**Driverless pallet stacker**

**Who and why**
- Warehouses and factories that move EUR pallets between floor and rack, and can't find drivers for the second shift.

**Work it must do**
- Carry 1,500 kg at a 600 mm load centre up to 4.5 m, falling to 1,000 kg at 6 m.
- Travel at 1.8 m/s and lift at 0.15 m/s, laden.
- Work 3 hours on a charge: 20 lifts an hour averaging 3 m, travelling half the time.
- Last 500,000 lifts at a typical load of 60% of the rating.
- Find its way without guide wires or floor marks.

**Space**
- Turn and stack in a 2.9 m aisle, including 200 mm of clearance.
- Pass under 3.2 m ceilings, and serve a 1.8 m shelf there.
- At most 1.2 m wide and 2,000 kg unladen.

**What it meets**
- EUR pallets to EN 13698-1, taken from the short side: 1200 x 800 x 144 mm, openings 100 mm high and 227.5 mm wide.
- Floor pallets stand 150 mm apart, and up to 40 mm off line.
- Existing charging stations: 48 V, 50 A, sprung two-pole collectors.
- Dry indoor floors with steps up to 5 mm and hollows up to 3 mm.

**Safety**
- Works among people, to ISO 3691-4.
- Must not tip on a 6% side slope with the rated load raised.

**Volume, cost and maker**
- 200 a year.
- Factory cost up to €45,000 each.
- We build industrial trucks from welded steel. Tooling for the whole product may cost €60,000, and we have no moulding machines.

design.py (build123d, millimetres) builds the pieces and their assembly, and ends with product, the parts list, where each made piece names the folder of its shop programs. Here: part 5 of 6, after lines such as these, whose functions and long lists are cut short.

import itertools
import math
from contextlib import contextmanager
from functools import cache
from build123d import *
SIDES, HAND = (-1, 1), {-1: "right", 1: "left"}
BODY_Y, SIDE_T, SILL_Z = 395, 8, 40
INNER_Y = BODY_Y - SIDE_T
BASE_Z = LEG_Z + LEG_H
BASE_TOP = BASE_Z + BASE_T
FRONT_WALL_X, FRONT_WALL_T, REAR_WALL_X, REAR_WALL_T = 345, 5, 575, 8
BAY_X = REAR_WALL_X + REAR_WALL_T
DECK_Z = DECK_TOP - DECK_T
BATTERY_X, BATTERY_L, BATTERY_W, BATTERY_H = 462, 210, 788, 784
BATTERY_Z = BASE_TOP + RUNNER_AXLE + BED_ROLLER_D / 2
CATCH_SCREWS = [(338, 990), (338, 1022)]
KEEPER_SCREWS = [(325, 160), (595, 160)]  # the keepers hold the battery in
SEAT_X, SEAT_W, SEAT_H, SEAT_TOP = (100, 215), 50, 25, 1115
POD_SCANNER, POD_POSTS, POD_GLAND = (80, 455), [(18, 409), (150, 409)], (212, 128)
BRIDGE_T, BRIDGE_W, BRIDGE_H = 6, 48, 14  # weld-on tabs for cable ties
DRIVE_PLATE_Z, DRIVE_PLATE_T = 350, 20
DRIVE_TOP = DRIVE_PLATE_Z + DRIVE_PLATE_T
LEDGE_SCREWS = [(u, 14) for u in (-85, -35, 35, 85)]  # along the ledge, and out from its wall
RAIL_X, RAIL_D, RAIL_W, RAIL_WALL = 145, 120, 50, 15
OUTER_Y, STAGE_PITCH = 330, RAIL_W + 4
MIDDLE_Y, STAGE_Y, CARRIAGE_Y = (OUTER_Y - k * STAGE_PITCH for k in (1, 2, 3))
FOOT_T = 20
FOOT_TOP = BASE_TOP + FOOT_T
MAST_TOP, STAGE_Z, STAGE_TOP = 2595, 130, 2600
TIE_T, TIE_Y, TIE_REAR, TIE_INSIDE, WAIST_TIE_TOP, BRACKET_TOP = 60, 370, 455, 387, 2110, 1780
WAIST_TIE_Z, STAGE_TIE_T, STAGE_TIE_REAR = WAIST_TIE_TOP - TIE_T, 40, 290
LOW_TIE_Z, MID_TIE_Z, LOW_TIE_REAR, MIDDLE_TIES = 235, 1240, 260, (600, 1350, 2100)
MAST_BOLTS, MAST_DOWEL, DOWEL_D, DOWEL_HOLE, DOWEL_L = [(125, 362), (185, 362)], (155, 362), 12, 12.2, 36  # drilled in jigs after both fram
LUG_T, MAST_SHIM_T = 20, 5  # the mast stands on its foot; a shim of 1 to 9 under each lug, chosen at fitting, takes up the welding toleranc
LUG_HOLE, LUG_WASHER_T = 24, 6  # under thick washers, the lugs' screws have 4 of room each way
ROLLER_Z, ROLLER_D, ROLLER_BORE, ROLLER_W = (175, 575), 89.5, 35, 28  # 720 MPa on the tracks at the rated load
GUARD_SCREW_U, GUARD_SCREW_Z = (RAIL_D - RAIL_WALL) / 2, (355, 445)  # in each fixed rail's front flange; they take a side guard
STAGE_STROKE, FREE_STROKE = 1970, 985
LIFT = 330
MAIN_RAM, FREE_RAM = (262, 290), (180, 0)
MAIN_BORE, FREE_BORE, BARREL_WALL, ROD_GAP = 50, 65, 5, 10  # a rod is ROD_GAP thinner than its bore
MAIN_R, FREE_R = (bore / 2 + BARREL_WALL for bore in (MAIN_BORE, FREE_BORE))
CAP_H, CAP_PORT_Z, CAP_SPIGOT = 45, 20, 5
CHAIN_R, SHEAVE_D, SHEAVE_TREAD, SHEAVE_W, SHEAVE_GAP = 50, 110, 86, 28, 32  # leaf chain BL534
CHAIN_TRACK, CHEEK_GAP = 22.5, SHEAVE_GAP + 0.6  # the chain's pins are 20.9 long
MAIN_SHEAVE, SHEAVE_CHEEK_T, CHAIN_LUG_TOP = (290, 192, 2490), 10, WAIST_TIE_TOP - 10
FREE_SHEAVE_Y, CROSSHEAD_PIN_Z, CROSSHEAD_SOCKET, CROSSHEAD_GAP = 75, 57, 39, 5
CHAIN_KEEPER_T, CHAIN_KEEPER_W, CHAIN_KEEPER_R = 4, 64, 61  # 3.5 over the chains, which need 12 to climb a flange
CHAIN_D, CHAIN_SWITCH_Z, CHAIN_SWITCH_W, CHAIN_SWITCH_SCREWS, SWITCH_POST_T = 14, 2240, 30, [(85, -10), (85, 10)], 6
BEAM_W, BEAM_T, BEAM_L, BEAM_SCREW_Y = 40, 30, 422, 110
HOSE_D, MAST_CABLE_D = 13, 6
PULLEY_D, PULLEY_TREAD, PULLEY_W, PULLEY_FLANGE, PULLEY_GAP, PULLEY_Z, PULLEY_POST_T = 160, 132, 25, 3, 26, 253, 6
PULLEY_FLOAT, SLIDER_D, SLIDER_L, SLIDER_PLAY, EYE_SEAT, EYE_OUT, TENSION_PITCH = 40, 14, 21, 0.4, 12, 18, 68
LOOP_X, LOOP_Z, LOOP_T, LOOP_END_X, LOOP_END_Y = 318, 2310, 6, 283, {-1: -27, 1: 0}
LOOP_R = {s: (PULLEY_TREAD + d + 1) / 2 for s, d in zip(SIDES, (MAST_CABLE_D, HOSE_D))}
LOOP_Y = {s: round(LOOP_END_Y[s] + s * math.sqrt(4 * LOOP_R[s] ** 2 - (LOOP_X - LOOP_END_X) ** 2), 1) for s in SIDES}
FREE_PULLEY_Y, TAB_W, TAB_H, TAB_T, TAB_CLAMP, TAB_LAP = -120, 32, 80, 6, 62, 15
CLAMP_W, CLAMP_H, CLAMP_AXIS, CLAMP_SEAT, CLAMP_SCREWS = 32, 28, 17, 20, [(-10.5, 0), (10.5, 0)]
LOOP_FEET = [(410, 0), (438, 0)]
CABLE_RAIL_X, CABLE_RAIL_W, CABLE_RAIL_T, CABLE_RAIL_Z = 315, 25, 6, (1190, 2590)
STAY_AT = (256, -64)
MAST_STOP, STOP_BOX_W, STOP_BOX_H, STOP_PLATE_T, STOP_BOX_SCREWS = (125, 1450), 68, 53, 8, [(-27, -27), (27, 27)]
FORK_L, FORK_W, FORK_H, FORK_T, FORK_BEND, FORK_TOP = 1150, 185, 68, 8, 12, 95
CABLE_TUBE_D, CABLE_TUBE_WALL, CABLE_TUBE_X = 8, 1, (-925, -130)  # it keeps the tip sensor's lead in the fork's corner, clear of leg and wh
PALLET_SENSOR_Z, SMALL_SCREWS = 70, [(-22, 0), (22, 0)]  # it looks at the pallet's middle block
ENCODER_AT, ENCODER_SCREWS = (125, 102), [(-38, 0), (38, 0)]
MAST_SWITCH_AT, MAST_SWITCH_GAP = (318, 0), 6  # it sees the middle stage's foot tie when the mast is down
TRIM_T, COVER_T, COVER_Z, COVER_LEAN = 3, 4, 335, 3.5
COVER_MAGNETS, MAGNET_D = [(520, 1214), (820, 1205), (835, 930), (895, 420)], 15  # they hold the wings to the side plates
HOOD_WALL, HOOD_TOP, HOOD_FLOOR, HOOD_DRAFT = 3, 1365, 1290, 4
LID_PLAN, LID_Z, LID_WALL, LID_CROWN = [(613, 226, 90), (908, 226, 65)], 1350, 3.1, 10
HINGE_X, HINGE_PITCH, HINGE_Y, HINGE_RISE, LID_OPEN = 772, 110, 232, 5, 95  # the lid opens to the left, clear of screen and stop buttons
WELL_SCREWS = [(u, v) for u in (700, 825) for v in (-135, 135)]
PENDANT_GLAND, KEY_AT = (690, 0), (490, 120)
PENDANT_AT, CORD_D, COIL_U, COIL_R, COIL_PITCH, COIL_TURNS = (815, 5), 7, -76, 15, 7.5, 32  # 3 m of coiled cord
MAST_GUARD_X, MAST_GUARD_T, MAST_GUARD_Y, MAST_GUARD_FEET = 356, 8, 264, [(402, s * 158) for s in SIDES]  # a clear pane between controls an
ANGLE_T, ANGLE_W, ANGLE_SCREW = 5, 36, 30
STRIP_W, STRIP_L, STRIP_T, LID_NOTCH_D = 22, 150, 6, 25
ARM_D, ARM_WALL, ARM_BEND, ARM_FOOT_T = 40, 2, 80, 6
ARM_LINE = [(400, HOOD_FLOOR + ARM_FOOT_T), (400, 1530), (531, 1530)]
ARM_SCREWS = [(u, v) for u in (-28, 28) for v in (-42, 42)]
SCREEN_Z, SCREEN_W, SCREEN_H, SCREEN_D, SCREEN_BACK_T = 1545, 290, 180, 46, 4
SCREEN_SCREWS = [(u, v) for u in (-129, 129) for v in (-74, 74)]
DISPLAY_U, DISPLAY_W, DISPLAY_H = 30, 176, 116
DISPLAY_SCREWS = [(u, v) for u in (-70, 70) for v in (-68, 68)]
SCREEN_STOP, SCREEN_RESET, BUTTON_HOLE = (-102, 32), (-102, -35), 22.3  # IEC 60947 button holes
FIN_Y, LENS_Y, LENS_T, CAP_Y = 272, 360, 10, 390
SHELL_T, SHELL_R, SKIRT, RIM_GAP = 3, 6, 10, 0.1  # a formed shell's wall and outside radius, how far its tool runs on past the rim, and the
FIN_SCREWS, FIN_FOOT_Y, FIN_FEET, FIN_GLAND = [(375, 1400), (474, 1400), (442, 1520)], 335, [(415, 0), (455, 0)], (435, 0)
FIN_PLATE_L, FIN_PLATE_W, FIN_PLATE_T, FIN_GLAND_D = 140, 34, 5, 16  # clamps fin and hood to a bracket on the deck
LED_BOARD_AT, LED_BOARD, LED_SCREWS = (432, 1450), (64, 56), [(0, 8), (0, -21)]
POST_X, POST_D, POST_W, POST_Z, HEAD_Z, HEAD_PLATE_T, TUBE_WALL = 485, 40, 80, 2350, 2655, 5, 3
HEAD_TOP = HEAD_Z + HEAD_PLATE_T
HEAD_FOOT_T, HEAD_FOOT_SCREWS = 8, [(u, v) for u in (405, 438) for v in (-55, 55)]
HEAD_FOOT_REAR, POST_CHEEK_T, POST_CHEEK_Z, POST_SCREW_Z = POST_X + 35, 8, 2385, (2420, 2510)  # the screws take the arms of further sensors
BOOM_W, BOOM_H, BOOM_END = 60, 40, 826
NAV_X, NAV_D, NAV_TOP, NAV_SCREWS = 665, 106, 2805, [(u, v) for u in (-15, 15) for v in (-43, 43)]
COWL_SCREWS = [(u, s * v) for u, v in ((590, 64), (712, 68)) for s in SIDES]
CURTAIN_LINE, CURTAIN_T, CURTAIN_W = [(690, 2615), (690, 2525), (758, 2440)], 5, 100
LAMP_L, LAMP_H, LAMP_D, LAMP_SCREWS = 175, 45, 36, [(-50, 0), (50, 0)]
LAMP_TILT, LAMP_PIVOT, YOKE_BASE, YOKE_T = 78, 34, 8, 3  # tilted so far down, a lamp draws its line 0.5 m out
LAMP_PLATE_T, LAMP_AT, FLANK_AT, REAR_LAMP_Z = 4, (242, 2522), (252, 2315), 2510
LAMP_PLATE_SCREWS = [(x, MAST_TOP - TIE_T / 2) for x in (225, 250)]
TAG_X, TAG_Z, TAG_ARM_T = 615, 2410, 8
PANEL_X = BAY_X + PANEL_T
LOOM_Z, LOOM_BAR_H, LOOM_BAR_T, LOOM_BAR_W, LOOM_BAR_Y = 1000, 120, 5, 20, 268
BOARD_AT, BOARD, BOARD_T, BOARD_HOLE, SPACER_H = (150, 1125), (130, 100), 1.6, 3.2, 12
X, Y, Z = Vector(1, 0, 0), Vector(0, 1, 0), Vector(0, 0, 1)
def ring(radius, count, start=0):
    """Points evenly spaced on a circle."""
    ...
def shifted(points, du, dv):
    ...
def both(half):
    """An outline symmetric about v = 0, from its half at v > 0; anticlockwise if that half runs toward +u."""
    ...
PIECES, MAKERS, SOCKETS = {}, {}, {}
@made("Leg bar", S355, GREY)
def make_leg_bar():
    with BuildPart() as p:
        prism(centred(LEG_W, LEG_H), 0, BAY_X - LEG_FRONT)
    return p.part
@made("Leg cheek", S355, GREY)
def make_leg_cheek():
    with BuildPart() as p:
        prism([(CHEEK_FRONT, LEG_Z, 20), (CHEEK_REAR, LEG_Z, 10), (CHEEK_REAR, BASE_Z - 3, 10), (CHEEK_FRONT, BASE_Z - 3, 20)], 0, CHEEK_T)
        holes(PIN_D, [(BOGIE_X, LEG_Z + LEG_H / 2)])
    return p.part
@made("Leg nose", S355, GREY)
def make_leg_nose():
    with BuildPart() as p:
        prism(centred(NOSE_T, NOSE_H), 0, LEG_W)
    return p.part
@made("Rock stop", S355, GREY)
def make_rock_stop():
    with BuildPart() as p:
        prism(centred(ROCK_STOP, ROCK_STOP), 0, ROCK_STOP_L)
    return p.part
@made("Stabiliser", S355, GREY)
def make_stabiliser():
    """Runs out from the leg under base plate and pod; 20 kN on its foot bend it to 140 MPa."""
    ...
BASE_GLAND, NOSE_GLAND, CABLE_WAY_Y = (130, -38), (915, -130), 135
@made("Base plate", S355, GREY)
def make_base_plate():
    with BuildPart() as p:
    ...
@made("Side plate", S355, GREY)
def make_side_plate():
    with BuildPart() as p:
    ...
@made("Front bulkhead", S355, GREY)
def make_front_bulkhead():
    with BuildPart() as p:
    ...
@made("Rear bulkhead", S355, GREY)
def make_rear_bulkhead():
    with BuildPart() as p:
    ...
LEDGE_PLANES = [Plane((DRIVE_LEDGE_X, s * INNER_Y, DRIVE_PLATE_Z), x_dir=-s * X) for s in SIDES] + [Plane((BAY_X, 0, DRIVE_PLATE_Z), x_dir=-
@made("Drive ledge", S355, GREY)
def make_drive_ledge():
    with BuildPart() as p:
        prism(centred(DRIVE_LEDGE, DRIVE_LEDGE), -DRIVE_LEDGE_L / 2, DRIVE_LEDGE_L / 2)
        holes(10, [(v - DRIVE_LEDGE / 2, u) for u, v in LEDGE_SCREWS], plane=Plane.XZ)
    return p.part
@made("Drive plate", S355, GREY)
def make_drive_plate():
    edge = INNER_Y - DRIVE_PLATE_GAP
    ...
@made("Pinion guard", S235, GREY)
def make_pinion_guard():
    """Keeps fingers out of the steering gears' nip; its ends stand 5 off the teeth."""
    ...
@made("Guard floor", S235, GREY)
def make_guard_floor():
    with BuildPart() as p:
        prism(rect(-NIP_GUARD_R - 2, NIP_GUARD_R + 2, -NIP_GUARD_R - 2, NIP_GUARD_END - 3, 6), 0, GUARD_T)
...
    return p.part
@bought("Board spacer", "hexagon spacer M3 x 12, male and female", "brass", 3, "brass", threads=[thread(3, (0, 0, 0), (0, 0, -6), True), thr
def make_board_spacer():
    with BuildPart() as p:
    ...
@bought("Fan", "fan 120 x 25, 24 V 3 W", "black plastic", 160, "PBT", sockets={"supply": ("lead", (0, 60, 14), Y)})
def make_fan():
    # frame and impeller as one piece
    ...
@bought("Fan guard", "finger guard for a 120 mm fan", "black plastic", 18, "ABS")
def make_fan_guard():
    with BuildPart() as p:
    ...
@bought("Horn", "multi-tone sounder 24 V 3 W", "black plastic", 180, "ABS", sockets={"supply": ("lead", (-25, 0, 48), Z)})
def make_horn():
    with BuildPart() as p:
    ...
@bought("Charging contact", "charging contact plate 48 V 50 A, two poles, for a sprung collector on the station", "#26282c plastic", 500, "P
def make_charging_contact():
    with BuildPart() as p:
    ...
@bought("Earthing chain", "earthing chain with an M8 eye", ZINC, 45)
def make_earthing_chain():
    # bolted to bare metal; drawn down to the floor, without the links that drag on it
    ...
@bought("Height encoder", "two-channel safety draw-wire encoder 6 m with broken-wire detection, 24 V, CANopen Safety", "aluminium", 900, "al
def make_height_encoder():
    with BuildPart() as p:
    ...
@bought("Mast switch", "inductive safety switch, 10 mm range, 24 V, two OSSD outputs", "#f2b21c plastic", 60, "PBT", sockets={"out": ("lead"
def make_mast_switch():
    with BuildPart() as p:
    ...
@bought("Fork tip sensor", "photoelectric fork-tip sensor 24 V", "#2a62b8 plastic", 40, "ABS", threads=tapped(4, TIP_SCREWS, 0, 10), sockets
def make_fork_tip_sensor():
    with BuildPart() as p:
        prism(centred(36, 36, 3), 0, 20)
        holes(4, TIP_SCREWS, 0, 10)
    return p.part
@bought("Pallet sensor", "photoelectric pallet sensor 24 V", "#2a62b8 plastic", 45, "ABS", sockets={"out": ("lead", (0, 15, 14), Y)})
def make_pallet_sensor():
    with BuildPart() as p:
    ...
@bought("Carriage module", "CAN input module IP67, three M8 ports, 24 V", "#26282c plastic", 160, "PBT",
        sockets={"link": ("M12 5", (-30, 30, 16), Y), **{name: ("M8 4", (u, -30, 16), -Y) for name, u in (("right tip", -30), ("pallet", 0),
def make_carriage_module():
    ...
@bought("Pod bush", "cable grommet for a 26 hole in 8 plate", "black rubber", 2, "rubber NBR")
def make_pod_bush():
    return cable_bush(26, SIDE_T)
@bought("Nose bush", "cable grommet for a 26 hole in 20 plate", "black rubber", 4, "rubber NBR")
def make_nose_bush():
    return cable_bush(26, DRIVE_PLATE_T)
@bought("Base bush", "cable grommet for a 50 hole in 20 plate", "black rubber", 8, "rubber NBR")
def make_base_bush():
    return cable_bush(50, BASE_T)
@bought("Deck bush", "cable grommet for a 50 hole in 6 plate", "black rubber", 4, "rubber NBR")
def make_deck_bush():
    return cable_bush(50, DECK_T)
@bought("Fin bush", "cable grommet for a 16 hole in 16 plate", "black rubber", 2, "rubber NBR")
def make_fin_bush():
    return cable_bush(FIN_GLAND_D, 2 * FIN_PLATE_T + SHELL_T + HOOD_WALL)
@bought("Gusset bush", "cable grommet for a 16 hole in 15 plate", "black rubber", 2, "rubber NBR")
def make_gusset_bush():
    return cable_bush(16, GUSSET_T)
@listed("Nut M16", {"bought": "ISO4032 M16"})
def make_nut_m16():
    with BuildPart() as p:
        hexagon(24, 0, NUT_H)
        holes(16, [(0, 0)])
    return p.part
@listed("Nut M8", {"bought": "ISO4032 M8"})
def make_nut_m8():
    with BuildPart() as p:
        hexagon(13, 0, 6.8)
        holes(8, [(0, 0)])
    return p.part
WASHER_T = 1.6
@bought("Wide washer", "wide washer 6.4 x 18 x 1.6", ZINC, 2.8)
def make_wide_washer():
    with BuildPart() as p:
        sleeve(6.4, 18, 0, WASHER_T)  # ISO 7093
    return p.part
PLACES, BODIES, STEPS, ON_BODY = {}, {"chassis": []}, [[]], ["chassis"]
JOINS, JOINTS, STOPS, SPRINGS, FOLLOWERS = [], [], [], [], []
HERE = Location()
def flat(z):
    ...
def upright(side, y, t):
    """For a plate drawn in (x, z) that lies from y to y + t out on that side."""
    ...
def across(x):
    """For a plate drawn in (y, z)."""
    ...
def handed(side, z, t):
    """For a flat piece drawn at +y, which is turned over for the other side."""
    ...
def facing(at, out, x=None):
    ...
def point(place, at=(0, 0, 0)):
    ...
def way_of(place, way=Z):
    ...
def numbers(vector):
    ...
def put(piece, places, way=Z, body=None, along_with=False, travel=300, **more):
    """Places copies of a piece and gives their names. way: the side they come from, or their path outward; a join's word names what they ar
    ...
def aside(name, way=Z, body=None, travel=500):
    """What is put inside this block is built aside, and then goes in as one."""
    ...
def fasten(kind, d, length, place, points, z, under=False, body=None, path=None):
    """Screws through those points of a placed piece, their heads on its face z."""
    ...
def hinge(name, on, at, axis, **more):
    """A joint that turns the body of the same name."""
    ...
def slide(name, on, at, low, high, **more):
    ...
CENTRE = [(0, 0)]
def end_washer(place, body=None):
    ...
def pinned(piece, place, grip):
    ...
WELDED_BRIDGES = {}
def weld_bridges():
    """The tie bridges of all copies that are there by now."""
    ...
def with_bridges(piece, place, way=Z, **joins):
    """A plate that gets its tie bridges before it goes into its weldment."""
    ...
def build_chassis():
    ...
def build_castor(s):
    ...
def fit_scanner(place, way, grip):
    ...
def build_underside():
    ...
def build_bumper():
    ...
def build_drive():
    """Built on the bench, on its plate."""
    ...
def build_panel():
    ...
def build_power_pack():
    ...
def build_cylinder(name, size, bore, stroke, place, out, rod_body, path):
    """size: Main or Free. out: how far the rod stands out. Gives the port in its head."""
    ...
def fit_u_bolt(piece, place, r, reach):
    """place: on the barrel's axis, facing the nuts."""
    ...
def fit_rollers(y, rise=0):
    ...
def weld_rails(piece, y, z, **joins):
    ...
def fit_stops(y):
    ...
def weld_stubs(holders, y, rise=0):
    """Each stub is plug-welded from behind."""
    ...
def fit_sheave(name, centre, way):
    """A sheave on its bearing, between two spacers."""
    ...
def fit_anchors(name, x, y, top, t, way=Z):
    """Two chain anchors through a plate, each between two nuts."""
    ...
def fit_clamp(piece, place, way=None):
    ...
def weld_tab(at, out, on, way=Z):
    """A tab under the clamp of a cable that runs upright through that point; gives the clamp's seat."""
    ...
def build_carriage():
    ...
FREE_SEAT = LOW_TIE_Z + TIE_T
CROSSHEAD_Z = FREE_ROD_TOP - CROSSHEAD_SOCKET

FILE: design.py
FREE_PIN = Vector(*FREE_RAM, CROSSHEAD_Z + CROSSHEAD_PIN_Z)


def build_inner_stage():
    rails = weld_rails("Stage rail", STAGE_Y, STAGE_Z, weld=put("Inner foot tie", flat(LOW_TIE_Z)), way=-X)
    put("Inner middle tie", flat(MID_TIE_Z), X, weld=rails)
    put("Cable stay", Pos(*STAY_AT, FREE_SEAT), X, weld=["Inner foot tie-1", "Inner middle tie-1"])
    put("Inner top tie", flat(STAGE_TOP - STAGE_TIE_T), X, weld=rails)
    low_tab = weld_tab((LOOP_END_X, LOOP_END_Y[-1], FREE_SEAT - TAB_LAP + TAB_CLAMP), X, ["Inner foot tie-1"], X)
    high_tab = weld_tab((*STAGE_GLAND, MID_TIE_Z + STAGE_TIE_T + TAB_CLAMP), X, ["Inner middle tie-1"])
    weld_stubs(rails, STAGE_Y)
    fit_rollers(STAGE_Y)
    fit_stops(STAGE_Y)
    ram = slide("free lift", "inner stage", (*FREE_RAM, FREE_SEAT + gland_z(FREE_STROKE)), -LIFT / 2, FREE_STROKE - LIFT / 2)
    seat = Pos(*FREE_RAM, FREE_SEAT)
    vent = build_cylinder("free cylinder", "Free", FREE_BORE, FREE_STROKE, seat, LIFT / 2, ram, [Z * 70, X * -300])
    put("Bleed plug", vent, -X)
    end_washer(facing((*FREE_RAM, LOW_TIE_Z), -Z))
    fit_u_bolt("Free U-bolt", facing((*FREE_RAM, MID_TIE_Z + STAGE_TIE_T / 2), X, Y), *FREE_U)
    fit_anchors("inner", FREE_RAM[0] + CHAIN_R, FREE_SHEAVE_Y, MID_TIE_Z + STAGE_TIE_T, STAGE_TIE_T, [Z * 65, X * 200])
    fit_clamp("Cable clamp", high_tab)
    with aside("crosshead", [Z * 60, X * 200], ram):
        put("Crosshead", facing((FREE_RAM[0], CROSSHEAD_L / 2, CROSSHEAD_Z + CROSSHEAD_H / 2), -Y, X))
        for s in SIDES:
            fit_sheave(f"{HAND[s]} free sheave", facing(FREE_PIN + Y * s * FREE_SHEAVE_Y, s * Y), s * Y)
        pulley = facing(FREE_PIN + Y * FREE_PULLEY_Y, Y)
        put("Pulley spacer", facing(FREE_PIN, -Y) * flat(FREE_SHEAVE_Y + SHEAVE_GAP / 2), -Y)
        put("Pulley", pulley, -Y, hinge("free pulley", ram, point(pulley), Y))
        pinned("Crosshead pin", pulley * flat(-PULLEY_GAP / 2), CROSS_GRIP)
    keeper = Pos(*FREE_RAM, CROSSHEAD_Z + CROSSHEAD_H)
    put("Chain keeper", keeper, body=ram)
    fasten("Cap", 8, 65, keeper, CROSSHEAD_SCREWS, CHAIN_KEEPER_T, body=ram)
    with aside("carriage", -Z, slide("carriage", "inner stage", (RAIL_X, 0, ROLLER_Z[1] + LIFT), -LIFT, 2 * FREE_STROKE - LIFT), 1200):
        build_carriage()
    return low_tab


def loop_pulley(side):
    """The pulley's place; its x points to the loop's fixed leg."""
    moving, fixed = Vector(LOOP_END_X, LOOP_END_Y[side], PULLEY_Z), Vector(LOOP_X, LOOP_Y[side], PULLEY_Z)
    return facing((moving + fixed) / 2, (fixed - moving).cross(Z) * side, fixed - moving)


def pulley_post(side):
    """Behind the pulley; its y points up."""
    return loop_pulley(side) * flat(PULLEY_GAP / 2) * Rot(0, 0, 90 - 90 * side)


def fit_tensioner(side, post):
    pulley, back = loop_pulley(side), pulley_post(side)
    out, peg = way_of(back), (0, -TENSION_PITCH)
    rider = slide(f"{HAND[side]} tensioner", "middle stage", point(back, (0, 0, PULLEY_POST_T / 2)), 0, PULLEY_FLOAT, after={"middle stage": 2 * PULLEY_FLOAT})
    with aside(f"{HAND[side]} pulley", [way_of(pulley, X) * 30, Z * 190, X * 200], rider):
        put("Pulley pin", pulley * flat(-PULLEY_GAP / 2))
        put("Pulley", pulley, out, hinge(f"{HAND[side]} pulley", rider, point(pulley), out))
    slider = put("Pulley slider", back, out, rider)
    put("Spring sleeve", back * Pos(*peg, PULLEY_POST_T), out)
    low, high = point(back, (*peg, EYE_OUT)), point(back, (0, 0, EYE_OUT))
    spring, = put("Tension spring", facing(low, Z, way_of(back, X)), out)
    fasten("Button", 8, 35, back, CENTRE, SLIDER_L, body=rider)
    fasten("Button", 8, 20, back, [peg], SLIDER_L)
    SPRINGS.append({"copy": spring, "from": ["middle stage", numbers(low)], "to": [rider, numbers(high)]})
    STOPS.extend({"joint": rider, "at": end, "between": [*slider, post]} for end in (0, PULLEY_FLOAT))


def build_middle_stage():
    x, y, z = MAIN_SHEAVE
    top = put("Middle top tie", flat(STAGE_TOP - STAGE_TIE_T))
    put("Sheave cheek", [Pos(x, s * y, z) * upright(k, CHEEK_GAP / 2, SHEAVE_CHEEK_T) for s in SIDES for k in SIDES], -Z, weld=top)
    rails = weld_rails("Stage rail", MIDDLE_Y, STAGE_Z, weld=top, way=-X)
    foot = put("Middle foot tie", flat(STAGE_Z), X, weld=rails)
    put("Middle tie", [flat(z) for z in MIDDLE_TIES], X, weld=rails)
    posts = put("Pulley post", [pulley_post(s) for s in SIDES], X, weld=foot)
    weld_stubs(rails, MIDDLE_Y)
    fit_rollers(MIDDLE_Y)
    for s in SIDES:
        centre = facing((x, s * y, z), s * Y)
        fit_sheave(f"{HAND[s]} main sheave", centre, X)
        pinned("Sheave pin", centre * Rot(180, 0, 0) * flat(-SHEAVE_GRIP / 2), SHEAVE_GRIP)
    inner = slide("inner stage", "middle stage", (RAIL_X, 0, ROLLER_Z[1]), 0, STAGE_STROKE)
    with aside(inner, Z, inner, STAGE_TOP):
        low_tab = build_inner_stage()
    fit_stops(MIDDLE_Y)
    ON_BODY.append(inner)
    put("Anchor beam", facing((BEAM_X, -BEAM_L / 2, LOW_TIE_Z - BEAM_T / 2), Y, X), Y, travel=600)
    fasten("Cap", 12, 80, HERE, both([(BEAM_X, BEAM_SCREW_Y)]), FREE_SEAT)
    fit_anchors("beam", BEAM_X, y, LOW_TIE_Z, BEAM_T)
    put("Long elbow", Pos(*FREE_RAM, FREE_SEAT) * side_port(FREE_R, CAP_PORT_Z).location * Rot(0, 0, 180), X)
    fit_clamp("Cable clamp", low_tab)
    ON_BODY.pop()
    for s, post in zip(SIDES, posts):
        fit_tensioner(s, post)


STOP_SEATS = {s: facing((MAST_STOP[0], s * (OUTER_Y + STOP_PLATE_T), MAST_STOP[1]), s * Y, -s * X) for s in SIDES}


def build_mast():
    foot = put("Mast foot", flat(BASE_TOP))
    put("Down stop", [handed(s, FOOT_TOP, STAGE_Z - FOOT_TOP) for s in SIDES], weld=foot)
    rails = weld_rails("Fixed rail", OUTER_Y, FOOT_TOP, weld=foot)
    weld_bridges()
    for s, rail in zip(SIDES, rails):
        put("Stop plate", STOP_SEATS[s] * flat(-STOP_PLATE_T), s * Y, weld=[rail])
    waist = put("Waist tie", flat(WAIST_TIE_Z), X, weld=rails)
    switch = facing((CHAIN_SWITCH_X, MAIN_SHEAVE[1], CHAIN_SWITCH_Z), -Y, X)
    put("Switch post", switch * flat(-CHAIN_SWITCH_W / 2 - SWITCH_POST_T), travel=100, weld=waist)
    top = with_bridges("Top tie", flat(MAST_TOP - TIE_T), X, weld=rails)
    put("Chain lug", [Pos(CHAIN_LUG_X, s * MAIN_SHEAVE[1], CHAIN_LUG_TOP - STAGE_TIE_T) for s in SIDES], weld=waist)
    duct = put("Cable rail", Pos(CABLE_RAIL_X, CABLE_RAIL_T / 2 - OUTER_Y, CABLE_RAIL_Z[0]), weld=waist + top)
    for s, rail in zip(SIDES, rails):
        put("Cylinder bracket", handed(s, BRACKET_TOP - STAGE_TIE_T, STAGE_TIE_T), s * Y, weld=[rail])
        put("Mast lug", handed(s, SEAT_TOP + MAST_SHIM_T, LUG_T), s * Y, weld=[rail])
    put("Rail tab", upright(-1, OUTER_Y, CABLE_RAIL_T), -Y, weld=duct + rails[:1])
    for s in SIDES:
        side_screws(s, "Cap", 8, 12, [(RAIL_X - GUARD_SCREW_U, z) for z in GUARD_SCREW_Z], OUTER_Y)
    fit_anchors("fixed", CHAIN_LUG_X, MAIN_SHEAVE[1], CHAIN_LUG_TOP, STAGE_TIE_T)
    middle = slide("middle stage", "chassis", (RAIL_X, 0, ROLLER_Z[1]), 0, STAGE_STROKE)
    seats = {s: Pos(MAIN_RAM[0], s * MAIN_RAM[1], FOOT_TOP) for s in SIDES}
    for s, seat in seats.items():
        vent = build_cylinder(f"{HAND[s]} cylinder", "Main", MAIN_BORE, STAGE_STROKE, seat, 0, middle, [Z * 32, Y * s * -100, X * -400])
        end_washer(seat * flat(-FOOT_T) * Rot(180, 0, 0))
        put("Hose elbow", seat * side_port(MAIN_R, CAP_PORT_Z).location, X)
        put("Hose elbow" if s > 0 else "Bleed plug", vent, X)
        for z in (BRACKET_TOP - STAGE_TIE_T / 2, WAIST_TIE_TOP - TIE_T / 2):
            clip = facing((MAIN_RAM[0], s * MAIN_RAM[1], z), s * Y, X)
            put("Barrel packer", clip * flat(MAIN_R), [Z * -70, Y * s * 100])
            fit_u_bolt("Main U-bolt", clip, *MAIN_U)
    with aside(middle, Z, middle, STAGE_TOP):
        build_middle_stage()
    fasten("Cap", 12, 65, HERE, both([MAIN_RAM]), STAGE_TOP, body=middle)
    put("Chain switch", switch, X)
    fasten("Cap", 4, 35, switch, CHAIN_SWITCH_SCREWS, CHAIN_SWITCH_W / 2)
    for s, clamp in zip(SIDES, ("Cable clamp", "Hose clamp")):
        with aside(f"{HAND[s]} loop bracket", X):
            put("Loop bracket", Pos(0, LOOP_Y[s]))
            fit_clamp(clamp, facing((LOOP_X + CLAMP_AXIS, LOOP_Y[s], LOOP_Z), -X, Y))
        fasten("Cap", 8, 20, Pos(0, LOOP_Y[s]), LOOP_FEET, WAIST_TIE_TOP + LOOP_T)


def fit_lamp(place):
    pivot = place * flat(LAMP_PIVOT) * Rot(LAMP_TILT, 0, 0)
    put("Lamp yoke", place, way_of(place))
    put("Line lamp", pivot, along_with=True)
    put("Line lens", pivot, along_with=True)
    fasten("Cap", 5, 12, place, LAMP_SCREWS, -LAMP_PLATE_T, under=True)
    for s in SIDES:
        fasten("Cap", 6, 12, pivot * Rot(0, s * 90, 0), CENTRE, LAMP_L / 2 + YOKE_T)


def build_head():
    with aside("head"):
        post = put("Head post", Pos(POST_X, 0, POST_Z))
        foot = put("Head foot", flat(MAST_TOP), weld=post)
        for s in SIDES:
            put("Post cheek", upright(s, POST_W / 2, POST_CHEEK_T), s * Y, weld=post + foot)
        boom = put("Head boom", facing((BOOM_X, 0, HEAD_Z - BOOM_H / 2), X, Y), X, weld=post)
        put("Curtain bracket", HERE, -Z, weld=boom)
        put("Lamp hanger", across(BOOM_END), X, weld=boom)
        put("Head plate", flat(HEAD_Z), weld=post + boom)
        weld_bridges()
        tag = Pos(TAG_X, 0, TAG_Z)
        put("Receiver arm", tag * flat(-TAG_ARM_T), -Z, weld=post)
        put("Navigation scanner", Pos(NAV_X, 0, HEAD_TOP))
        put("Navigation window", Pos(NAV_X, 0, HEAD_TOP), along_with=True)
        fasten("Cap", 5, 12, Pos(NAV_X, 0), NAV_SCREWS, HEAD_Z, under=True)
        fit_scanner(CURTAIN_SEAT.location, -Y, CURTAIN_T)
        fit_lamp(across(BOOM_END + LAMP_PLATE_T) * Pos(0, REAR_LAMP_Z))
        put("Tag receiver", tag, -Y)
        put("Receiver dome", tag, along_with=True)
        fasten("Cap", 5, 16, tag, SMALL_SCREWS, -TAG_ARM_T, under=True)
        for s in SIDES:
            side_screws(s, "Cap", 8, 12, [(POST_X, z) for z in POST_SCREW_Z], POST_W / 2 + POST_CHEEK_T)
    fasten("Cap", 10, 25, HERE, HEAD_FOOT_SCREWS, MAST_TOP + HEAD_FOOT_T)
    for s in SIDES:
        outer = [facing((x, s * (TIE_Y + LAMP_PLATE_T), z), s * Y, -s * X) for x, z in (LAMP_AT, FLANK_AT)]
        with aside(f"{HAND[s]} lamp", s * Y):
            put("Lamp plate", upright(s, TIE_Y, LAMP_PLATE_T))
            fit_lamp(outer[0])
            put("Flank sensor", outer[1], s * Y)
            fasten("Cap", 5, 12, outer[1], SMALL_SCREWS, -LAMP_PLATE_T, under=True)
        side_screws(s, "Cap", 10, 20, LAMP_PLATE_SCREWS, TIE_Y + LAMP_PLATE_T)


def side_screws(side, kind, d, length, points, y):
    """Screws at (x, z) whose heads bear y out on that side."""
    return fasten(kind, d, length, Plane.XZ.location, points, -side * y, under=side > 0)


def build_battery():
    put("Battery", Pos(BATTERY_X, 0, BATTERY_Z), Y, travel=950)
    for s in SIDES:
        for piece, screws in (("Battery catch", CATCH_SCREWS), ("Battery keeper", KEEPER_SCREWS)):
            put(piece, upright(s, BODY_Y, CATCH_T), s * Y)
            side_screws(s, "Button", 8, 16, screws, BODY_Y + CATCH_T)


def fit_button(piece, place, wall):
    out = way_of(place)
    if piece == "Stop button":
        put("Stop collar", place, out)
    put(piece, place * flat(COLLAR_T * (piece == "Stop button")), out)
    put("Button nut", place * flat(-wall - 5), -out)


def build_hood():
    with aside("hood", [Z * 150, X * 700]):
        hood = put("Hood", HERE)
        put("Cord grommet", Pos(*PENDANT_GLAND, HOOD_FLOOR))
        fit_button("Key switch", Pos(*KEY_AT, HOOD_FLOOR), HOOD_WALL)
        put("Hinge strip", Pos(HINGE_X, HINGE_HOLES[0][0][1], HOOD_TOP - HOOD_WALL - STRIP_T), -Z, glue=hood)
    for s in SIDES:
        seat = fin_seat(s).location
        put(f"{HAND[s].title()} fin", HERE, [Z * 30, s * Y * 250])
        put("Fin plate", seat * flat(SHELL_T), [way_of(seat) * 2, s * Y * 60])
        fasten("Cap", 5, 16, seat, FIN_FEET, SHELL_T + FIN_PLATE_T)
        put("Fin bush", seat * Pos(*FIN_GLAND, SHELL_T + FIN_PLATE_T), [way_of(seat) * 25, s * Y * 60])
    put("Wide washer", [Pos(*at, HOOD_FLOOR) for at in WELL_SCREWS])
    fasten("Button", 6, 16, HERE, WELL_SCREWS, HOOD_FLOOR + WASHER_T, path=[Z * 120])
    pane = across(MAST_GUARD_X)
    with aside("mast guard", [X * 106, Z * 120, X * 600]):
        put("Mast guard", pane)
        put("Guard angle", [Pos(0, y, HOOD_FLOOR) for _, y in MAST_GUARD_FEET], -X)
        put("Guard angle", [Pos(0, y, WAIST_TIE_Z) * Rot(180, 0, 0) for _, y in MAST_GUARD_FEET], -X)
        put("Wide washer", [pane * Pos(*at, MAST_GUARD_T) for at in MAST_GUARD_SCREWS], X)
        fasten("Button", 6, 16, pane, MAST_GUARD_SCREWS, MAST_GUARD_T + WASHER_T)
    fasten("Button", 6, 20, HERE, MAST_GUARD_FEET, HOOD_FLOOR + ANGLE_T, path=[Z * 120])
    fasten("Button", 6, 12, HERE, MAST_GUARD_FEET, WAIST_TIE_Z - ANGLE_T, under=True)
    foot = Pos(ARM_LINE[0][0], 0, HOOD_FLOOR)
    screen = across(SCREEN_X) * Pos(0, SCREEN_Z)
    with aside("screen arm", [X * 10, Z * 120, X * 500]):
        arm = put("Screen arm", foot * flat(ARM_FOOT_T), weld=put("Arm foot", foot))
        put("Screen back", screen * flat(-SCREEN_BACK_T), X, weld=arm)
    fasten("Button", 6, 20, foot, ARM_SCREWS, ARM_FOOT_T, path=[Z * 120])
    put("Pendant", Pos(*PENDANT_AT, HOOD_FLOOR), rests=hood)
    put("Pendant coil", Pos(*PENDANT_AT, HOOD_FLOOR), along_with=True)
    lid = hinge("lid", "chassis", (HINGE_X, HINGE_Y, HOOD_TOP + HINGE_RISE), -X, range=[0, LID_OPEN], holds_by=["Hinge leaf-1", "Hinge flap-1"])
    with aside("lid", Z, lid):
        put("Lid", HERE)
        for s in SIDES:
            knuckle = Pos(HINGE_X + s * HINGE_PITCH / 2, HINGE_Y, HOOD_TOP + HINGE_RISE) * Rot(0, 0, -90)
            put("Hinge flap", knuckle)
            put("Hinge leaf", knuckle, body="chassis", along_with=True)
        put("Hinge strip", Pos(HINGE_X, HINGE_HOLES[1][0][1], HOOD_TOP - LID_WALL - STRIP_T), -Z)
        fasten("Button", 4, 12, HERE, HINGE_HOLES[1], HOOD_TOP + LEAF_T)
    fasten("Button", 4, 12, HERE, HINGE_HOLES[0], HOOD_TOP + LEAF_T)
    with aside("screen", X):
        housing = put("Screen housing", screen)
        put("Screen post", [screen * Pos(*at) for at in SCREEN_SCREWS], -X, glue=housing)
        put("Display post", [screen * Pos(*at, DISPLAY_SEAT) for at in shifted(DISPLAY_SCREWS, DISPLAY_U, 0)], -X, glue=housing)
        put("Touch screen", screen * Pos(DISPLAY_U, 0, DISPLAY_SEAT), -X)
        fasten("Tapping", 4.2, 13, screen * Pos(DISPLAY_U, 0), DISPLAY_SCREWS, DISPLAY_SEAT - 3, under=True)
        fit_button("Stop button", screen * Pos(*SCREEN_STOP, SCREEN_D), SHELL_T)
        fit_button("Reset button", screen * Pos(*SCREEN_RESET, SCREEN_D), SHELL_T)
    fasten("Tapping", 4.8, 16, screen, SCREEN_SCREWS, -SCREEN_BACK_T, under=True)


def close_covers():
    for s in SIDES:
        put("Light guide", upright(s, LENS_Y, LENS_T), s * Y)
        with aside(f"{HAND[s]} fin cap", s * Y, travel=160):
            cap = put(f"{HAND[s].title()} fin cap", HERE)
            put("Fin post", [facing((x, s * (FIN_Y + SHELL_T), z), s * Y) for x, z in FIN_SCREWS], -s * Y, glue=cap)
            board = facing((LED_BOARD_AT[0], s * CAP_START, LED_BOARD_AT[1]), -s * Y, s * X)
            put("Board post", [board * Pos(*at) * Rot(180, 0, 0) for at in LED_SCREWS], -s * Y, glue=cap)
            put("LED board", board, -s * Y)
            fasten("Tapping", 2.9, 9.5, board, LED_SCREWS, BOARD_T)
        fasten("Tapping", 4.8, 16, Plane.XZ.location, FIN_SCREWS, -s * (FIN_Y - RIM_GAP), under=s < 0, path=[-s * Y * 60])
    with aside("cover", X, travel=750):
        cover = put("Body cover", HERE)
        for s in SIDES:
            inside = upright(s, BODY_Y, TRIM_T)
            put("Side trim", inside, -s * Y, glue=cover)
            put("Cover magnet", [inside * Pos(*at) for at in COVER_MAGNETS], -s * Y, glue=cover, magnet=[f"Side plate-{1 + (s > 0)}"])
    for seat in COVER_SEATS:
        put("Wide washer", seat.offset(COVER_T).location, seat.z_dir)
        fasten("Button", 6, 16, seat.location, CENTRE, COVER_T + WASHER_T)
    with aside("cowl"):
        cowl = put("Head cowl", HERE)
        put("Cowl post", [Pos(*at, HEAD_TOP) for at in COWL_SCREWS], -Z, glue=cowl)
    fasten("Tapping", 4.8, 16, HERE, COWL_SCREWS, HEAD_Z, under=True)


def build():
    build_chassis()
    build_underside()
    with aside("drive", [Z * 5, X * 600]):
        build_drive()
    for plane, rise in zip(LEDGE_PLANES, (80, 80, 450)):
        fasten("Cap", 10, 40, plane.location, LEDGE_SCREWS, DRIVE_TOP - DRIVE_PLATE_Z, path=[Z * rise, X * 500])
    for s in SIDES:
        build_castor(s)
    build_bumper()
    build_panel()
    build_power_pack()
    switch = Pos(*MAST_SWITCH_AT, BASE_TOP) * Rot(0, 0, 90)
    put("Mast switch", switch)
    fasten("Cap", 5, 16, switch, SMALL_SCREWS, UNIT_FOOT)
    put("Mast dowel", [Pos(*at, BASE_TOP - DOWEL_L / 2) for at in both([MAST_DOWEL])], press=["Base plate-1"])
    with aside("mast", [Z * 30, X * -600]):
        build_mast()
    fasten("Cap", 16, 40, HERE, both(MAST_BOLTS), FOOT_TOP)
    put("Mast shim", [handed(s, SEAT_TOP, MAST_SHIM_T) for s in SIDES], -X)
    lugs = flat(SEAT_TOP + MAST_SHIM_T + LUG_T)
    put("Thick washer", [lugs * Pos(*at) for at in both(MAST_BOLTS)], travel=60)
    fasten("Cap", 16, 55, lugs, both(MAST_BOLTS), LUG_WASHER_T)
    for s, seat in STOP_SEATS.items():
        put("Stop box", seat, s * Y)
        put("Stop knob", seat, along_with=True)
        fasten("Cap", 4, 12, seat, STOP_BOX_SCREWS, UNIT_FOOT, path=[s * Y * 100])
    put("Height encoder", Pos(*ENCODER_AT, BASE_TOP), -X)
    fasten("Cap", 5, 16, Pos(*ENCODER_AT, BASE_TOP), ENCODER_SCREWS, UNIT_FOOT, path=[Z * 110])
    build_head()
    build_battery()
    build_hood()
    close_covers()
    put("Pallet", Pos(-5 - PALLET_L / 2, 0, LIFT + FORK_TOP - PALLET_OPENING), -X, "carriage", travel=PALLET_L, rests=["Fork-1", "Fork-2"])

def copies(piece):
    return [place * MAKERS[piece]() for place in PLACES[piece]]


def chain(start, end, body, centre):
    """A leaf chain from one anchor over a sheave to another."""
    side = 1 if start[1][0] > centre.X else -1
    over = [[body, numbers(centre + out * CHAIN_R), numbers(along)] for out, along in ((X * side, Z), (Z, X * -side), (X * -side, -Z))]
    return {"d": CHAIN_D, "finish": "blackened steel", "through": [[*start, [0, 0, 1]], *over, [*end, [0, 0, -1]]]}


# ======== Looms and hoses

def on_wall(side, x, z, along):
    return f"Side plate-{1 + (side > 0)}", (x, side * INNER_Y, z), -side * Y, along


def under_deck(x, y):
    return "Deck-1", (x, y, DECK_Z), -Z, Y


def on_top_tie(x, y, along):
    return "Top tie-1", (x, y, MAST_TOP), Z, along


# tie bridge: the copy that it is welded to, its place, the way it stands out, the cable's way
BRIDGES = {
    **{f"belly {x}": ("Base plate-1", (x, -115, BASE_Z), -Z, X) for x in (230, 390, 550)},
    **{f"bulkhead {z}": ("Rear bulkhead-1", (BAY_X, -CABLE_WAY_Y, z), X, Z) for z in (250, 560)},
    **{f"charge {z}": on_wall(1, 612, z, Z) for z in (315, 560, 840)},
    "charge arch": on_wall(1, 640, 245, X.rotate(Axis.Y, 30)),  # holds the lead off the castor arch's cut edge
    **{f"horn {z}": on_wall(-1, 800, z, Z) for z in (560, 780)},
    **{f"mast {x}": on_wall(-1, x, 1105, X) for x in (460, 640)},
    **{f"mast deck {y}": under_deck(810, y) for y in (-300, -140, 40)},
    **{f"hose {x}": on_wall(1, x, 1090, X) for x in (480, 640)},
    **{f"boom {x}": ("Head boom-1", (x, -BOOM_W / 2, HEAD_Z - BOOM_H / 2), -Y, X) for x in (560, 770)},
    "mast foot": ("Front bulkhead-1", (FRONT_WALL_X, -190, BASE_TOP + 30), -X, Y), "lock cross": ("Rear bulkhead-1", (BAY_X, 0, 440), X, Y), "nose": ("Drive plate-1", (895, -215, DRIVE_TOP), Z, Y),
    "power": on_wall(1, 635, 995, X), "cross hose": on_wall(1, 640, 1125, X), "fin slot": on_wall(1, 640, 1160, X), "hood slot": on_wall(-1, 640, 1160, X),
    "hood": under_deck(440, -110), "hood deck": under_deck(745, -200), "fin near": under_deck(540, -150), "fin far": under_deck(540, 200), "fin deck": under_deck(700, 250),
    "chain": ("Top tie-1", (TIE_REAR, 215, MAST_TOP - TIE_T / 2), X, Z),
    "head plate": ("Head plate-1", (POST_X, 0, HEAD_TOP), Z, X), "head post": ("Head post-1", (BOOM_X, 0, 2520), X, Z),
}
for s, hand in HAND.items():
    BRIDGES.update({
        **{f"{hand} riser {z}": on_wall(s, 290, z, Z) for z in (230, 575, 920)},
        **{f"{hand} bay {x}": on_wall(s, x, 1050, X) for x in (460, 640)},
        **{f"{hand} hose {z}": ("Front bulkhead-1", (FRONT_WALL_X, s * MAIN_RAM[1], z), -X, Z) for z in (450, 850)},
        f"{hand} heel": (f"Fork-{1 + (s > 0)}", (-60, s * FORK_CABLE_Y, LIFT + FORK_TOP - FORK_T), -Z, X),
        f"{hand} tip": (f"Fork nose-{1 + (s > 0)}", (-1000, s * 148, LIFT + FORK_TOP - FORK_T), -Z, X.rotate(Axis.Z, s * -30)),
        f"{hand} lock": ("Rear bulkhead-1", (BAY_X, s * 235, 295), X, Y),
        f"{hand} stop rail": (f"Fixed rail-{1 + (s > 0)}", (MAST_STOP[0], s * OUTER_Y, 1320), s * Y, Z), f"{hand} stop wall": on_wall(s, 295, 1165, X),
        f"{hand} cross hose": ("Front bulkhead-1", (FRONT_WALL_X + FRONT_WALL_T, s * 140, 1090), X, Y),
        f"{hand} top": on_top_tie(421, s * 130, Y), f"{hand} corner": on_top_tie(408, s * 275, Y.rotate(Axis.Z, s * 25)), f"{hand} lamp": on_top_tie(305, s * 350, X),
    })
BAR_TIES, RAIL_TIES, STAY_TIES, KEY_TIES = range(-240, 241, 80), range(1275, 2500, 150), range(470, 1111, 128), (140, 80, -70, -205)


def hold_places():
    """Each hold's words, the point that the bundle lies on, the way out from there, and the bundle's way."""
    places = {name: ({"tie": WELDED_BRIDGES[name]}, out * BRIDGE_H + at, out, along) for name, (_, at, out, along) in BRIDGES.items()}
    places.update({f"bar {y}": ({"tie": "Loom bar-1"}, (PANEL_X + LOOM_BAR_H, y, LOOM_Z), X, Y) for y in BAR_TIES})
    places.update({f"rail {z}": ({"tie": "Cable rail-1"}, (CABLE_RAIL_X + 3, CABLE_RAIL_T - OUTER_Y, z), Y, Z) for z in RAIL_TIES})
    places.update({f"stay {z}": ({"tie": "Cable stay-1"}, (STAY_AT[0] + CABLE_RAIL_T / 2, STAY_AT[1], z), X, Z) for z in STAY_TIES})
    for piece in ("Cable clamp", "Hose clamp"):
        places.update({f"{piece}-{k + 1}": ({"by": f"{piece}-{k + 1}"}, point(place, (0, 0, CLAMP_AXIS)), 0 * Z, Z) for k, place in enumerate(PLACES[piece])})
    for s, hand in HAND.items():
        places[f"{hand} flank"] = ({"tie": f"Lamp plate-{1 + (s > 0)}"}, (315, s * (TIE_Y + LAMP_PLATE_T), 2410), s * Y, Z.rotate(Axis.Y, 13))
    places["logic"] = ({"tie": "Loom bar-1"}, (PANEL_X + LOOM_BAR_H - LOOM_BAR_T, 125, LOOM_Z), -X, Y)
    places.update({f"key {y}": ({"by": "glue", "on": "Electrical panel-1"}, (PANEL_X, y, LOOM_Z - 20), X, Y) for y in KEY_TIES})
    places["grommet"] = ({"by": "Cord grommet-1"}, (*PENDANT_GLAND, HOOD_FLOOR), 0 * Z, Z)
    places["arm"] = ({}, (470, 0, ARM_LINE[-1][1]), 0 * Z, X)
    places["pack"] = ({}, (810, 60, 860), 0 * Z, Z.rotate(Axis.Y, -30))
    return places


# cable: its kind and diameter, and the net, pin and colour of each core
CAN = ("4x0.25 screened cable", 5.3, [("+24V", 2, "red"), ("GND", 3, "black"), ("CANH", 4, "white"), ("CANL", 5, "blue")])
FLEXING_CAN = ("4x0.25 screened robot cable", MAST_CABLE_D, CAN[2])
POWERED_CAN = ("4x0.5 screened cable", 6.2, [("+24V_PC", 2, "red"), *CAN[2][1:]])
ETHERNET = ("4x0.25 screened twisted-pair cable, Cat5e", 6, [("TX+", 1, "yellow"), ("RX+", 2, "white"), ("TX-", 3, "orange"), ("RX-", 4, "blue")])
SCANNER_LINK = ("6x0.25 screened twisted-pair cable", 6.1, [("+24V", 1, "white"), ("GND", 2, "brown"), ("OSSD_A", 3, "green"), ("OSSD_B", 4, "yellow"),
                                                            ("SAFE_CANH", 5, "grey"), ("SAFE_CANL", 6, "pink")])
DRIVER_LINK = ("6x0.25 screened cable", 6, [("ENABLE", 1, "white"), ("STO_A", 2, "brown"), ("GND", 3, "green"), ("STO_B", 4, "yellow"), ("CANH", 5, "grey"), ("CANL", 6, "pink")])
PENDANT_CORD = ("8x0.25 screened cable", CORD_D, [("+24V", 1, "white"), ("ENABLE_A", 2, "brown"), ("GND", 3, "green"), ("ENABLE_B", 4, "yellow"), *DRIVER_LINK[2][4:],
                                                  ("STOP_A", 7, "blue"), ("STOP_B", 8, "red")])
SERVO_POWER = ("4x1.5 screened cable", 9, [("U", 1, "black"), ("V", 2, "brown"), ("W", 3, "grey"), ("FE", 4, "green")])
SIN_COS = ("6x0.25 screened twisted-pair cable", 6.5, [("+5V", 1, "white"), ("GND", 2, "brown"), ("SIN+", 3, "green"), ("SIN-", 4, "yellow"), ("COS+", 5, "grey"), ("COS-", 6, "pink")])
TWO_ANGLES = ("8x0.25 screened twisted-pair cable", 7, [*SIN_COS[2][:2], ("CLOCK+", 3, "green"), ("CLOCK-", 4, "yellow"), ("DATA_A+", 5, "grey"), ("DATA_A-", 6, "pink"),
                                                        ("DATA_B+", 7, "blue"), ("DATA_B-", 8, "red")])
TWO_CHANNELS = ("4x0.25 screened cable", 5.3, [("+24V", 1, "brown"), ("SIGNAL_B", 2, "white"), ("GND", 3, "blue"), ("SIGNAL_A", 4, "black")])
COIL_AND_MIRROR = ("4x0.25 cable", 4.8, [("CONTACTOR", 1, "brown"), ("TEST_A", 2, "white"), ("GND", 3, "blue"), ("MIRROR", 4, "black")])
STOP_PAIRS = ("4x0.25 cable", 4.8, [("TEST_A", 1, "brown"), ("STOP_A", 2, "white"), ("TEST_B", 3, "blue"), ("STOP_B", 4, "black")])
# From the left mast stop's contacts to the right one's, and back over the left one's through terminals
STOP_LINK = ("4x0.25 cable", 4.8, [("LINK_A", 1, "brown"), ("STOP_A", 2, "white"), ("LINK_B", 3, "blue"), ("STOP_B", 4, "black")])
CHAIN_PAIRS = ("4x0.25 cable", 4.8, [("TEST_A", 1, "brown"), ("TAUT_A", 2, "white"), ("TEST_B", 3, "blue"), ("TAUT_B", 4, "black")])
SPEED = ("4x0.25 screened cable", 5.3, [("+12V", 1, "brown"), ("A", 2, "white"), ("GND", 3, "blue"), ("B", 4, "black")])
SENSOR = ("3x0.25 cable", 4.3, [("+24V", 1, "brown"), ("GND", 3, "blue"), ("SIGNAL", 4, "black")])
HOSE = ("black hydraulic hose DN8 250 bar", HOSE_D, [])
WIRE_D = {"AWG16": 2.4, "1 mm2": 2.5, "1.5 mm2": 3, "16 mm2 flex": 7.3, "25 mm2 flex": 8.7, "35 mm2 silicone": 10.1, "50 mm2 silicone": 11.6}


def pair(plus="+24V", minus="GND", mm2=0.5):
    return f"2x{mm2} cable", {0.25: 4.2, 0.5: 5, 1: 6.1}[mm2], [(plus, 1, "brown"), (minus, 3, "blue")]


def cable_end(name):
    """'Copy-1:socket' as the end of a harness."""
    copy, socket = name.split(":")
    piece, number = copy.rsplit("-", 1)
    if piece not in SOCKETS:
        return {"board": copy, "ref": socket, "keyed": "labels"}
    place, (kind, at, out, *row) = PLACES[piece][int(number) - 1], SOCKETS[piece][socket]
    end = {"on": copy, "by": kind, "at": numbers(point(place, at)), "out": numbers(way_of(place, out))}
    if row:
        end["row"] = numbers(way_of(place, row[0]))
    if piece in ("Battery", "Height encoder"):
        end["after"] = copy
    if name == SAFETY + "supply":
        end.update(amps=12, mm2=1.5)  # a T-coded M12 power plug, IEC 61076-2-111
    if socket.endswith("tip"):
        end["fitted_in_place"] = True  # once the lead is through its tube
    if kind[0] in "MS":
        end["keyed"] = "labels and colour rings"
    return end


def way_between(legs, start, goal, came=None):
    if start == goal:
        return [goal]
    for leg in legs:
        if start in leg and came not in leg:
            rest = way_between(legs, leg[leg[0] == start], goal, start)
            if rest:
                return [start] + rest


def harness(name, after, runs, cables=(), wires=()):
    """Each bundle lies on its holds by its own thickness; several cables together are braided."""
    stretches = []
    for run in runs:
        stops = [k for k, item in enumerate(run) if isinstance(item, str)]
        stretches += [run[a:b + 1] for a, b in zip(stops, stops[1:])]
    legs = [(stretch[0], stretch[-1]) for stretch in stretches]
    strands = [(kind[1], way_between(legs, a, b)) for kind, a, b, _ in cables] + [(WIRE_D[size], way_between(legs, a[:-2], b[:-2])) for _, a, b, size, _, _ in wires]
    ends, holds, places = {}, {}, hold_places()
    for station in (station for leg in legs for station in leg):
        if ":" in station:
            ends[station] = cable_end(station)
        else:
            words, at, out, along = places[station]
            sizes = sorted(d for d, way in strands if station in way)
            bundle = sum(sizes) if len(sizes) < 3 else max(1.2 * math.hypot(*sizes), sum(sizes[-2:]))
            holds[station] = {**words, "at": numbers(Vector(at) + out * round(bundle / 2 + 0.3, 1)), "along": numbers(along)}
    lengths, laid = iter(FREE_LENGTHS.get(name, ())), []
    for a, *points, b in stretches:
        via = [a, next(lengths, 0), *map(list, points), b]
        laid.append({"via": via, "cover": "braid"} if sum(a in way and b in way for _, way in strands) > 2 else via)
    taken = {end: itertools.count(1) for end in ends}

    def pin(end, number):
        """Round plugs have their standard pins; leads and boards take the cores in turn."""
        return str(number if ends[end].get("by", "").startswith("M") else next(taken[end]))

    return {"name": name, "after": after, "ends": ends, "holds": holds, "runs": laid,
            "wires": [[net, a, b, f"{size} {colour}", amps] for net, a, b, size, colour, amps in wires],
            "cables": [{"kind": kind, "d": d, "from": a, "to": b, "cores": [[net, pin(a, n), pin(b, n), colour, amps] for net, n, colour in cores]}
                       for (kind, d, cores), a, b, amps in cables]}


COMPUTER, SAFETY, INTERFACE = "Vehicle computer-1:", "Safety controller-1:", "Interface board-1:"
TRACTION_DRIVER, PUMP_DRIVER, STEERING_DRIVER = "Motor controller-1:", "Motor controller-2:", "Steering controller-1:"


def round_pulley(centre, start, over):
    """Points on the half turn that begins at centre + start and passes that way."""
    return [tuple(numbers(centre + start * u + over * start.length * v)) for u, v in ring(1, 8)[:5]]


def under_pulley(side):
    pulley = loop_pulley(side)
    return round_pulley(point(pulley), way_of(pulley, X) * LOOP_R[side], -Z)


def power_harnesses():
    plug, plus, minus = "Battery-1:power", "Main fuse-1:battery", "Negative post-1:battery"
    yield harness("Battery lead", "@panel", [[plug, (512, 280, 960), (565, 355, 992), "power"], ["power", (690, 350, 1005), (690, 318, 1040), plus],
                                                ["power", (712, 360, 930), (695, 345, 800), (670, 250, 770), minus]],
                  wires=[("+48V", plug + ".1", plus + ".1", "50 mm2 silicone", "red", 140), ("0V", plug + ".2", minus + ".1", "50 mm2 silicone", "black", 140)])
    plug, poles = "Battery-1:charge", "Charging contact-1:poles"
    yield harness("Charging lead", "@panel", [[plug, (435, 290, 930), (520, 335, 935), (595, 345, 935), "charge 840", "charge 560", "charge 315", "charge arch", (685, 372, 232), (720, 405, 250), poles]],
                  wires=[("CHARGE+", plug + ".1", poles + ".1", "16 mm2 flex", "red", 50), ("CHARGE-", plug + ".2", poles + ".2", "16 mm2 flex", "black", 50)])
    for k, phase in enumerate("UVW"):
        a, b = TRACTION_DRIVER + phase, "Traction motor-1:" + phase
        yield harness("Traction phase " + phase, "@panel", [[a, (705, 25 * k - 140, 705), (790, 25 * k - 115, 705), (860, 32 * k - 50, 660), b]],
                      wires=[(phase, a + ".1", b + ".1", "25 mm2 flex", "black", 60)])
        a, b = PUMP_DRIVER + phase, "Pump motor-1:" + phase
        yield harness("Pump phase " + phase, "@power pack", [[a, (700, 35 * k + 25, 712), (790 - 25 * k, 15 * k + 120, 770), b]], wires=[(phase, a + ".1", b + ".1", "35 mm2 silicone", "black", 112)])
    plus, minus, inlet, outlet = "Main fuse-1:logic", "Negative post-1:logic", "Converter-1:in", "Converter-1:out"
    yield harness("Converter feed", "@panel", [[minus, (690, 140, 900), (695, 90, 965), "logic", (690, 160, 1030), (685, 170, 1090), (675, 235, 1110), inlet], [plus, inlet]],
                  wires=[("+48V", plus + ".1", inlet + ".1", "1.5 mm2", "red", 5), ("0V", minus + ".1", inlet + ".2", "1.5 mm2", "black", 5)])
    yield harness("Board feed", "@panel", [[outlet, INTERFACE + "J1"]],
                  wires=[(net, f"{outlet}.{k}", f"{INTERFACE}J1.{k}", "AWG16", colour, 4.5) for k, (net, colour) in enumerate([("+24V", "red"), ("GND", "black")] * 2, 1)])


def single_cables():
    for name, after, kind, amps, run in [
        ("Steering cable", "@panel", SERVO_POWER, 8, [STEERING_DRIVER + "drive", (835, -262, 800), (850, -215, 890), (770, -180, 860), "Steering motor-1:drive"]),
        ("Safety feed", "@panel", pair("+24V_SAFE", mm2=1), 5, [INTERFACE + "J3", (725, 85, 1145), SAFETY + "supply"]),
        ("Safety link", "@panel", CAN, 0.1, [COMPUTER + "safety", (745, -140, 1125), SAFETY + "computer"]),
        ("Pendant cord", "Pendant-1", PENDANT_CORD, 0.1, ["Pendant coil-1:cord", "grommet", (715, 25, 1205), (780, 60, 1190), (770, 25, 1160), SAFETY + "pendant"]),
        ("Pallet sensor lead", "Carriage module-1", SENSOR, 0.03, ["Pallet sensor-1:out", "Carriage module-1:pallet"]),
        *[(f"{hand.title()} tip lead", "Fork tip sensor-2", SENSOR, 0.03,
           [f"Fork tip sensor-{1 + (s > 0)}:out", f"{hand} tip", *(numbers((x, s * CABLE_TUBE_AT.Y, LIFT + CABLE_TUBE_AT.Z)) for x in CABLE_TUBE_X), f"{hand} heel",
            (10, s * FORK_CABLE_Y, LIFT + 72), (GUSSET_EYE[0], s * 110, LIFT + GUSSET_EYE[1]), (35, s * 55, LIFT + 160), f"Carriage module-1:{hand} tip"]) for s, hand in HAND.items()],
        ("Right lift hose", "@mast", HOSE, 0, ["Hose nipple-1:hose", (865, 270, 990), (770, 350, 1120), "cross hose", (540, 345, 1125), (410, 240, 1100), "left cross hose", "right cross hose",
                                               (350, -270, 1040), "right hose 850", "right hose 450", "Hose elbow-1:hose"]),
        ("Left lift hose", "@mast", HOSE, 0, ["Hose nipple-2:hose", (860, 320, 970), (760, 364, 1085), "hose 640", "hose 480", (350, 320, 1030), "left hose 850", "left hose 450", "Hose elbow-2:hose"]),
        ("Free lift hose", "Hose clamp-1", HOSE, 0, ["Hose elbow-3:hose", (LOOP_X, 215, 2400), "Hose clamp-1", *under_pulley(1), "Long elbow-1:hose"]),
    ]:
        yield harness(name, after, [run], [(kind, run[0], run[-1], amps)])


def main_loom():
    pods = {s: [f"Safety scanner-{1 + (s > 0)}:{HAND[-s]}", (POD_GLAND[0], s * BODY_Y, POD_GLAND[1]), (250, s * 355, 140), *(f"{hand} riser {z}" for z in (230, 575, 920)),
                (330, s * 362, 1035), f"{hand} bay 460", f"{hand} bay 640", (715, s * 340, 1025)] for s, hand in HAND.items()}
    runs = [pods[-1] + [f"bar {y}" for y in BAR_TIES] + pods[1][::-1],
            ["Height encoder-1:link", (*BASE_GLAND, BASE_TOP), (150, -70, 55), "belly 230", "belly 390", "belly 550", (600, -125, 100), "bulkhead 250", (615, -CABLE_WAY_Y, DRIVE_TOP),
             "bulkhead 560", (625, -230, 670), (690, -320, 760), (715, -320, 930), "bar -240"],
            ["Mast switch-1:out", "mast foot", (337, -290, 116), (325, -355, 130), "right riser 230"],
            ["Lock cylinder-1:coil", "right lock", (615, -165, 315), (625, -150, DRIVE_TOP), "bulkhead 560"],
            ["Lock cylinder-2:coil", "left lock", (615, 165, 315), (618, CABLE_WAY_Y, DRIVE_TOP), "lock cross", (605, -105, 465), "bulkhead 560"],
            ["Brake-1:coil", (710, -105, 640), (630, -120, 610), "bulkhead 560"],
            ["Safety scanner-3:right", (935, -190, 125), (918, -215, 170), (925, -150, 260), (*NOSE_GLAND, DRIVE_TOP), "nose", (815, -360, 460), "horn 560", "horn 780", (770, -330, 960), "bar -240"],
            ["Zero switch-1:out", (905, -70, 425), "nose"], ["Traction motor-1:speed", (930, -70, 445), "nose"], ["Traction motor-1:safe", (940, -70, 485), "nose"],
            ["Steering motor-1:safe", (885, -250, 570), (820, -350, 670), "horn 780"], ["Steering motor-1:feedback", (885, -250, 610), (820, -345, 690), "horn 780"],
            ["Horn-1:supply", "horn 560"], ["Fan-1:supply", "bar -240"], ["Battery-1:link", (480, -300, 980), (560, -350, 1040), "right bay 640"],
            ["Lowering valve-1:coil", (860, 85, 750), "pack"], ["Holding valve-1:coil", (872, 195, 860), (865, 120, 805), (840, 70, 805), "pack"],
            ["Pressure sensor-1:out", (918, 325, 735), (915, 130, 740), (870, 70, 780), "pack"], ["pack", (760, 125, 960), "bar 80"],
            ["Pump motor-1:speed", (765, 120, 960), "bar 80"], [PUMP_DRIVER + "valve", (760, 85, 890), "pack"],
            [STEERING_DRIVER + "sensor", (770, -330, 860), "horn 780"], [STEERING_DRIVER + "feedback", (745, -295, 810), (775, -325, 875), "horn 780"],
            [COMPUTER + "battery", (735, -320, 1075), "right bay 640"],
            *[[end, f"bar {y}"] for y, ends in {
                -160: [COMPUTER + "board", *(SAFETY + port for port in ("right scanner", "steering", "angle", "height", "mast")), STEERING_DRIVER + "link", TRACTION_DRIVER + "sensor"],
                -80: [*(SAFETY + port for port in ("rear scanner", "traction", "speed", "brake", "right lock", "left lock")), TRACTION_DRIVER + "link"],
                80: [*(SAFETY + port for port in ("pump", "pressure", "valve", "contactor")), PUMP_DRIVER + "link", PUMP_DRIVER + "sensor", "Main contactor-1:coil", *(INTERFACE + ref for ref in ("J7", "J8", "J2"))],
                0: [SAFETY + "left scanner"]}.items() for end in ends]]
    return harness("Main loom", "Mast switch-1", runs, [
        *[(SCANNER_LINK, f"{SAFETY}{port} scanner", f"Safety scanner-{socket}", 0.2) for port, socket in (("right", "1:left"), ("left", "2:right"), ("rear", "3:right"))],
        *[(DRIVER_LINK, SAFETY + port, driver + "link", 0.1) for port, driver in (("steering", STEERING_DRIVER), ("traction", TRACTION_DRIVER), ("pump", PUMP_DRIVER))],
        (pair("BRAKE"), SAFETY + "brake", "Brake-1:coil", 1.3), (pair("HOLD"), SAFETY + "valve", "Holding valve-1:coil", 0.7), (COIL_AND_MIRROR, SAFETY + "contactor", "Main contactor-1:coil", 0.4),
        *[(pair("UNLOCK"), f"{SAFETY}{hand} lock", f"Lock cylinder-{1 + (s > 0)}:coil", 0.35) for s, hand in HAND.items()],
        (SIN_COS, SAFETY + "speed", "Traction motor-1:safe", 0.05), (TWO_ANGLES, SAFETY + "angle", "Steering motor-1:safe", 0.05), (CAN, SAFETY + "height", "Height encoder-1:link", 0.1),
        (TWO_CHANNELS, SAFETY + "mast", "Mast switch-1:out", 0.03), (TWO_CHANNELS, SAFETY + "pressure", "Pressure sensor-1:out", 0.05),
        (CAN, COMPUTER + "battery", "Battery-1:link", 0.1), (POWERED_CAN, INTERFACE + "J2", COMPUTER + "board", 2.2),
        (SENSOR, STEERING_DRIVER + "sensor", "Zero switch-1:out", 0.03), (SIN_COS, STEERING_DRIVER + "feedback", "Steering motor-1:feedback", 0.05),
        (SPEED, TRACTION_DRIVER + "sensor", "Traction motor-1:speed", 0.03), (SPEED, PUMP_DRIVER + "sensor", "Pump motor-1:speed", 0.03),
        (pair("LOWER+", "LOWER-"), PUMP_DRIVER + "valve", "Lowering valve-1:coil", 0.9),
        (pair("+24V_OUT", "HORN"), INTERFACE + "J7", "Horn-1:supply", 0.15), (pair("+24V_OUT", "FAN"), INTERFACE + "J8", "Fan-1:supply", 0.15)])
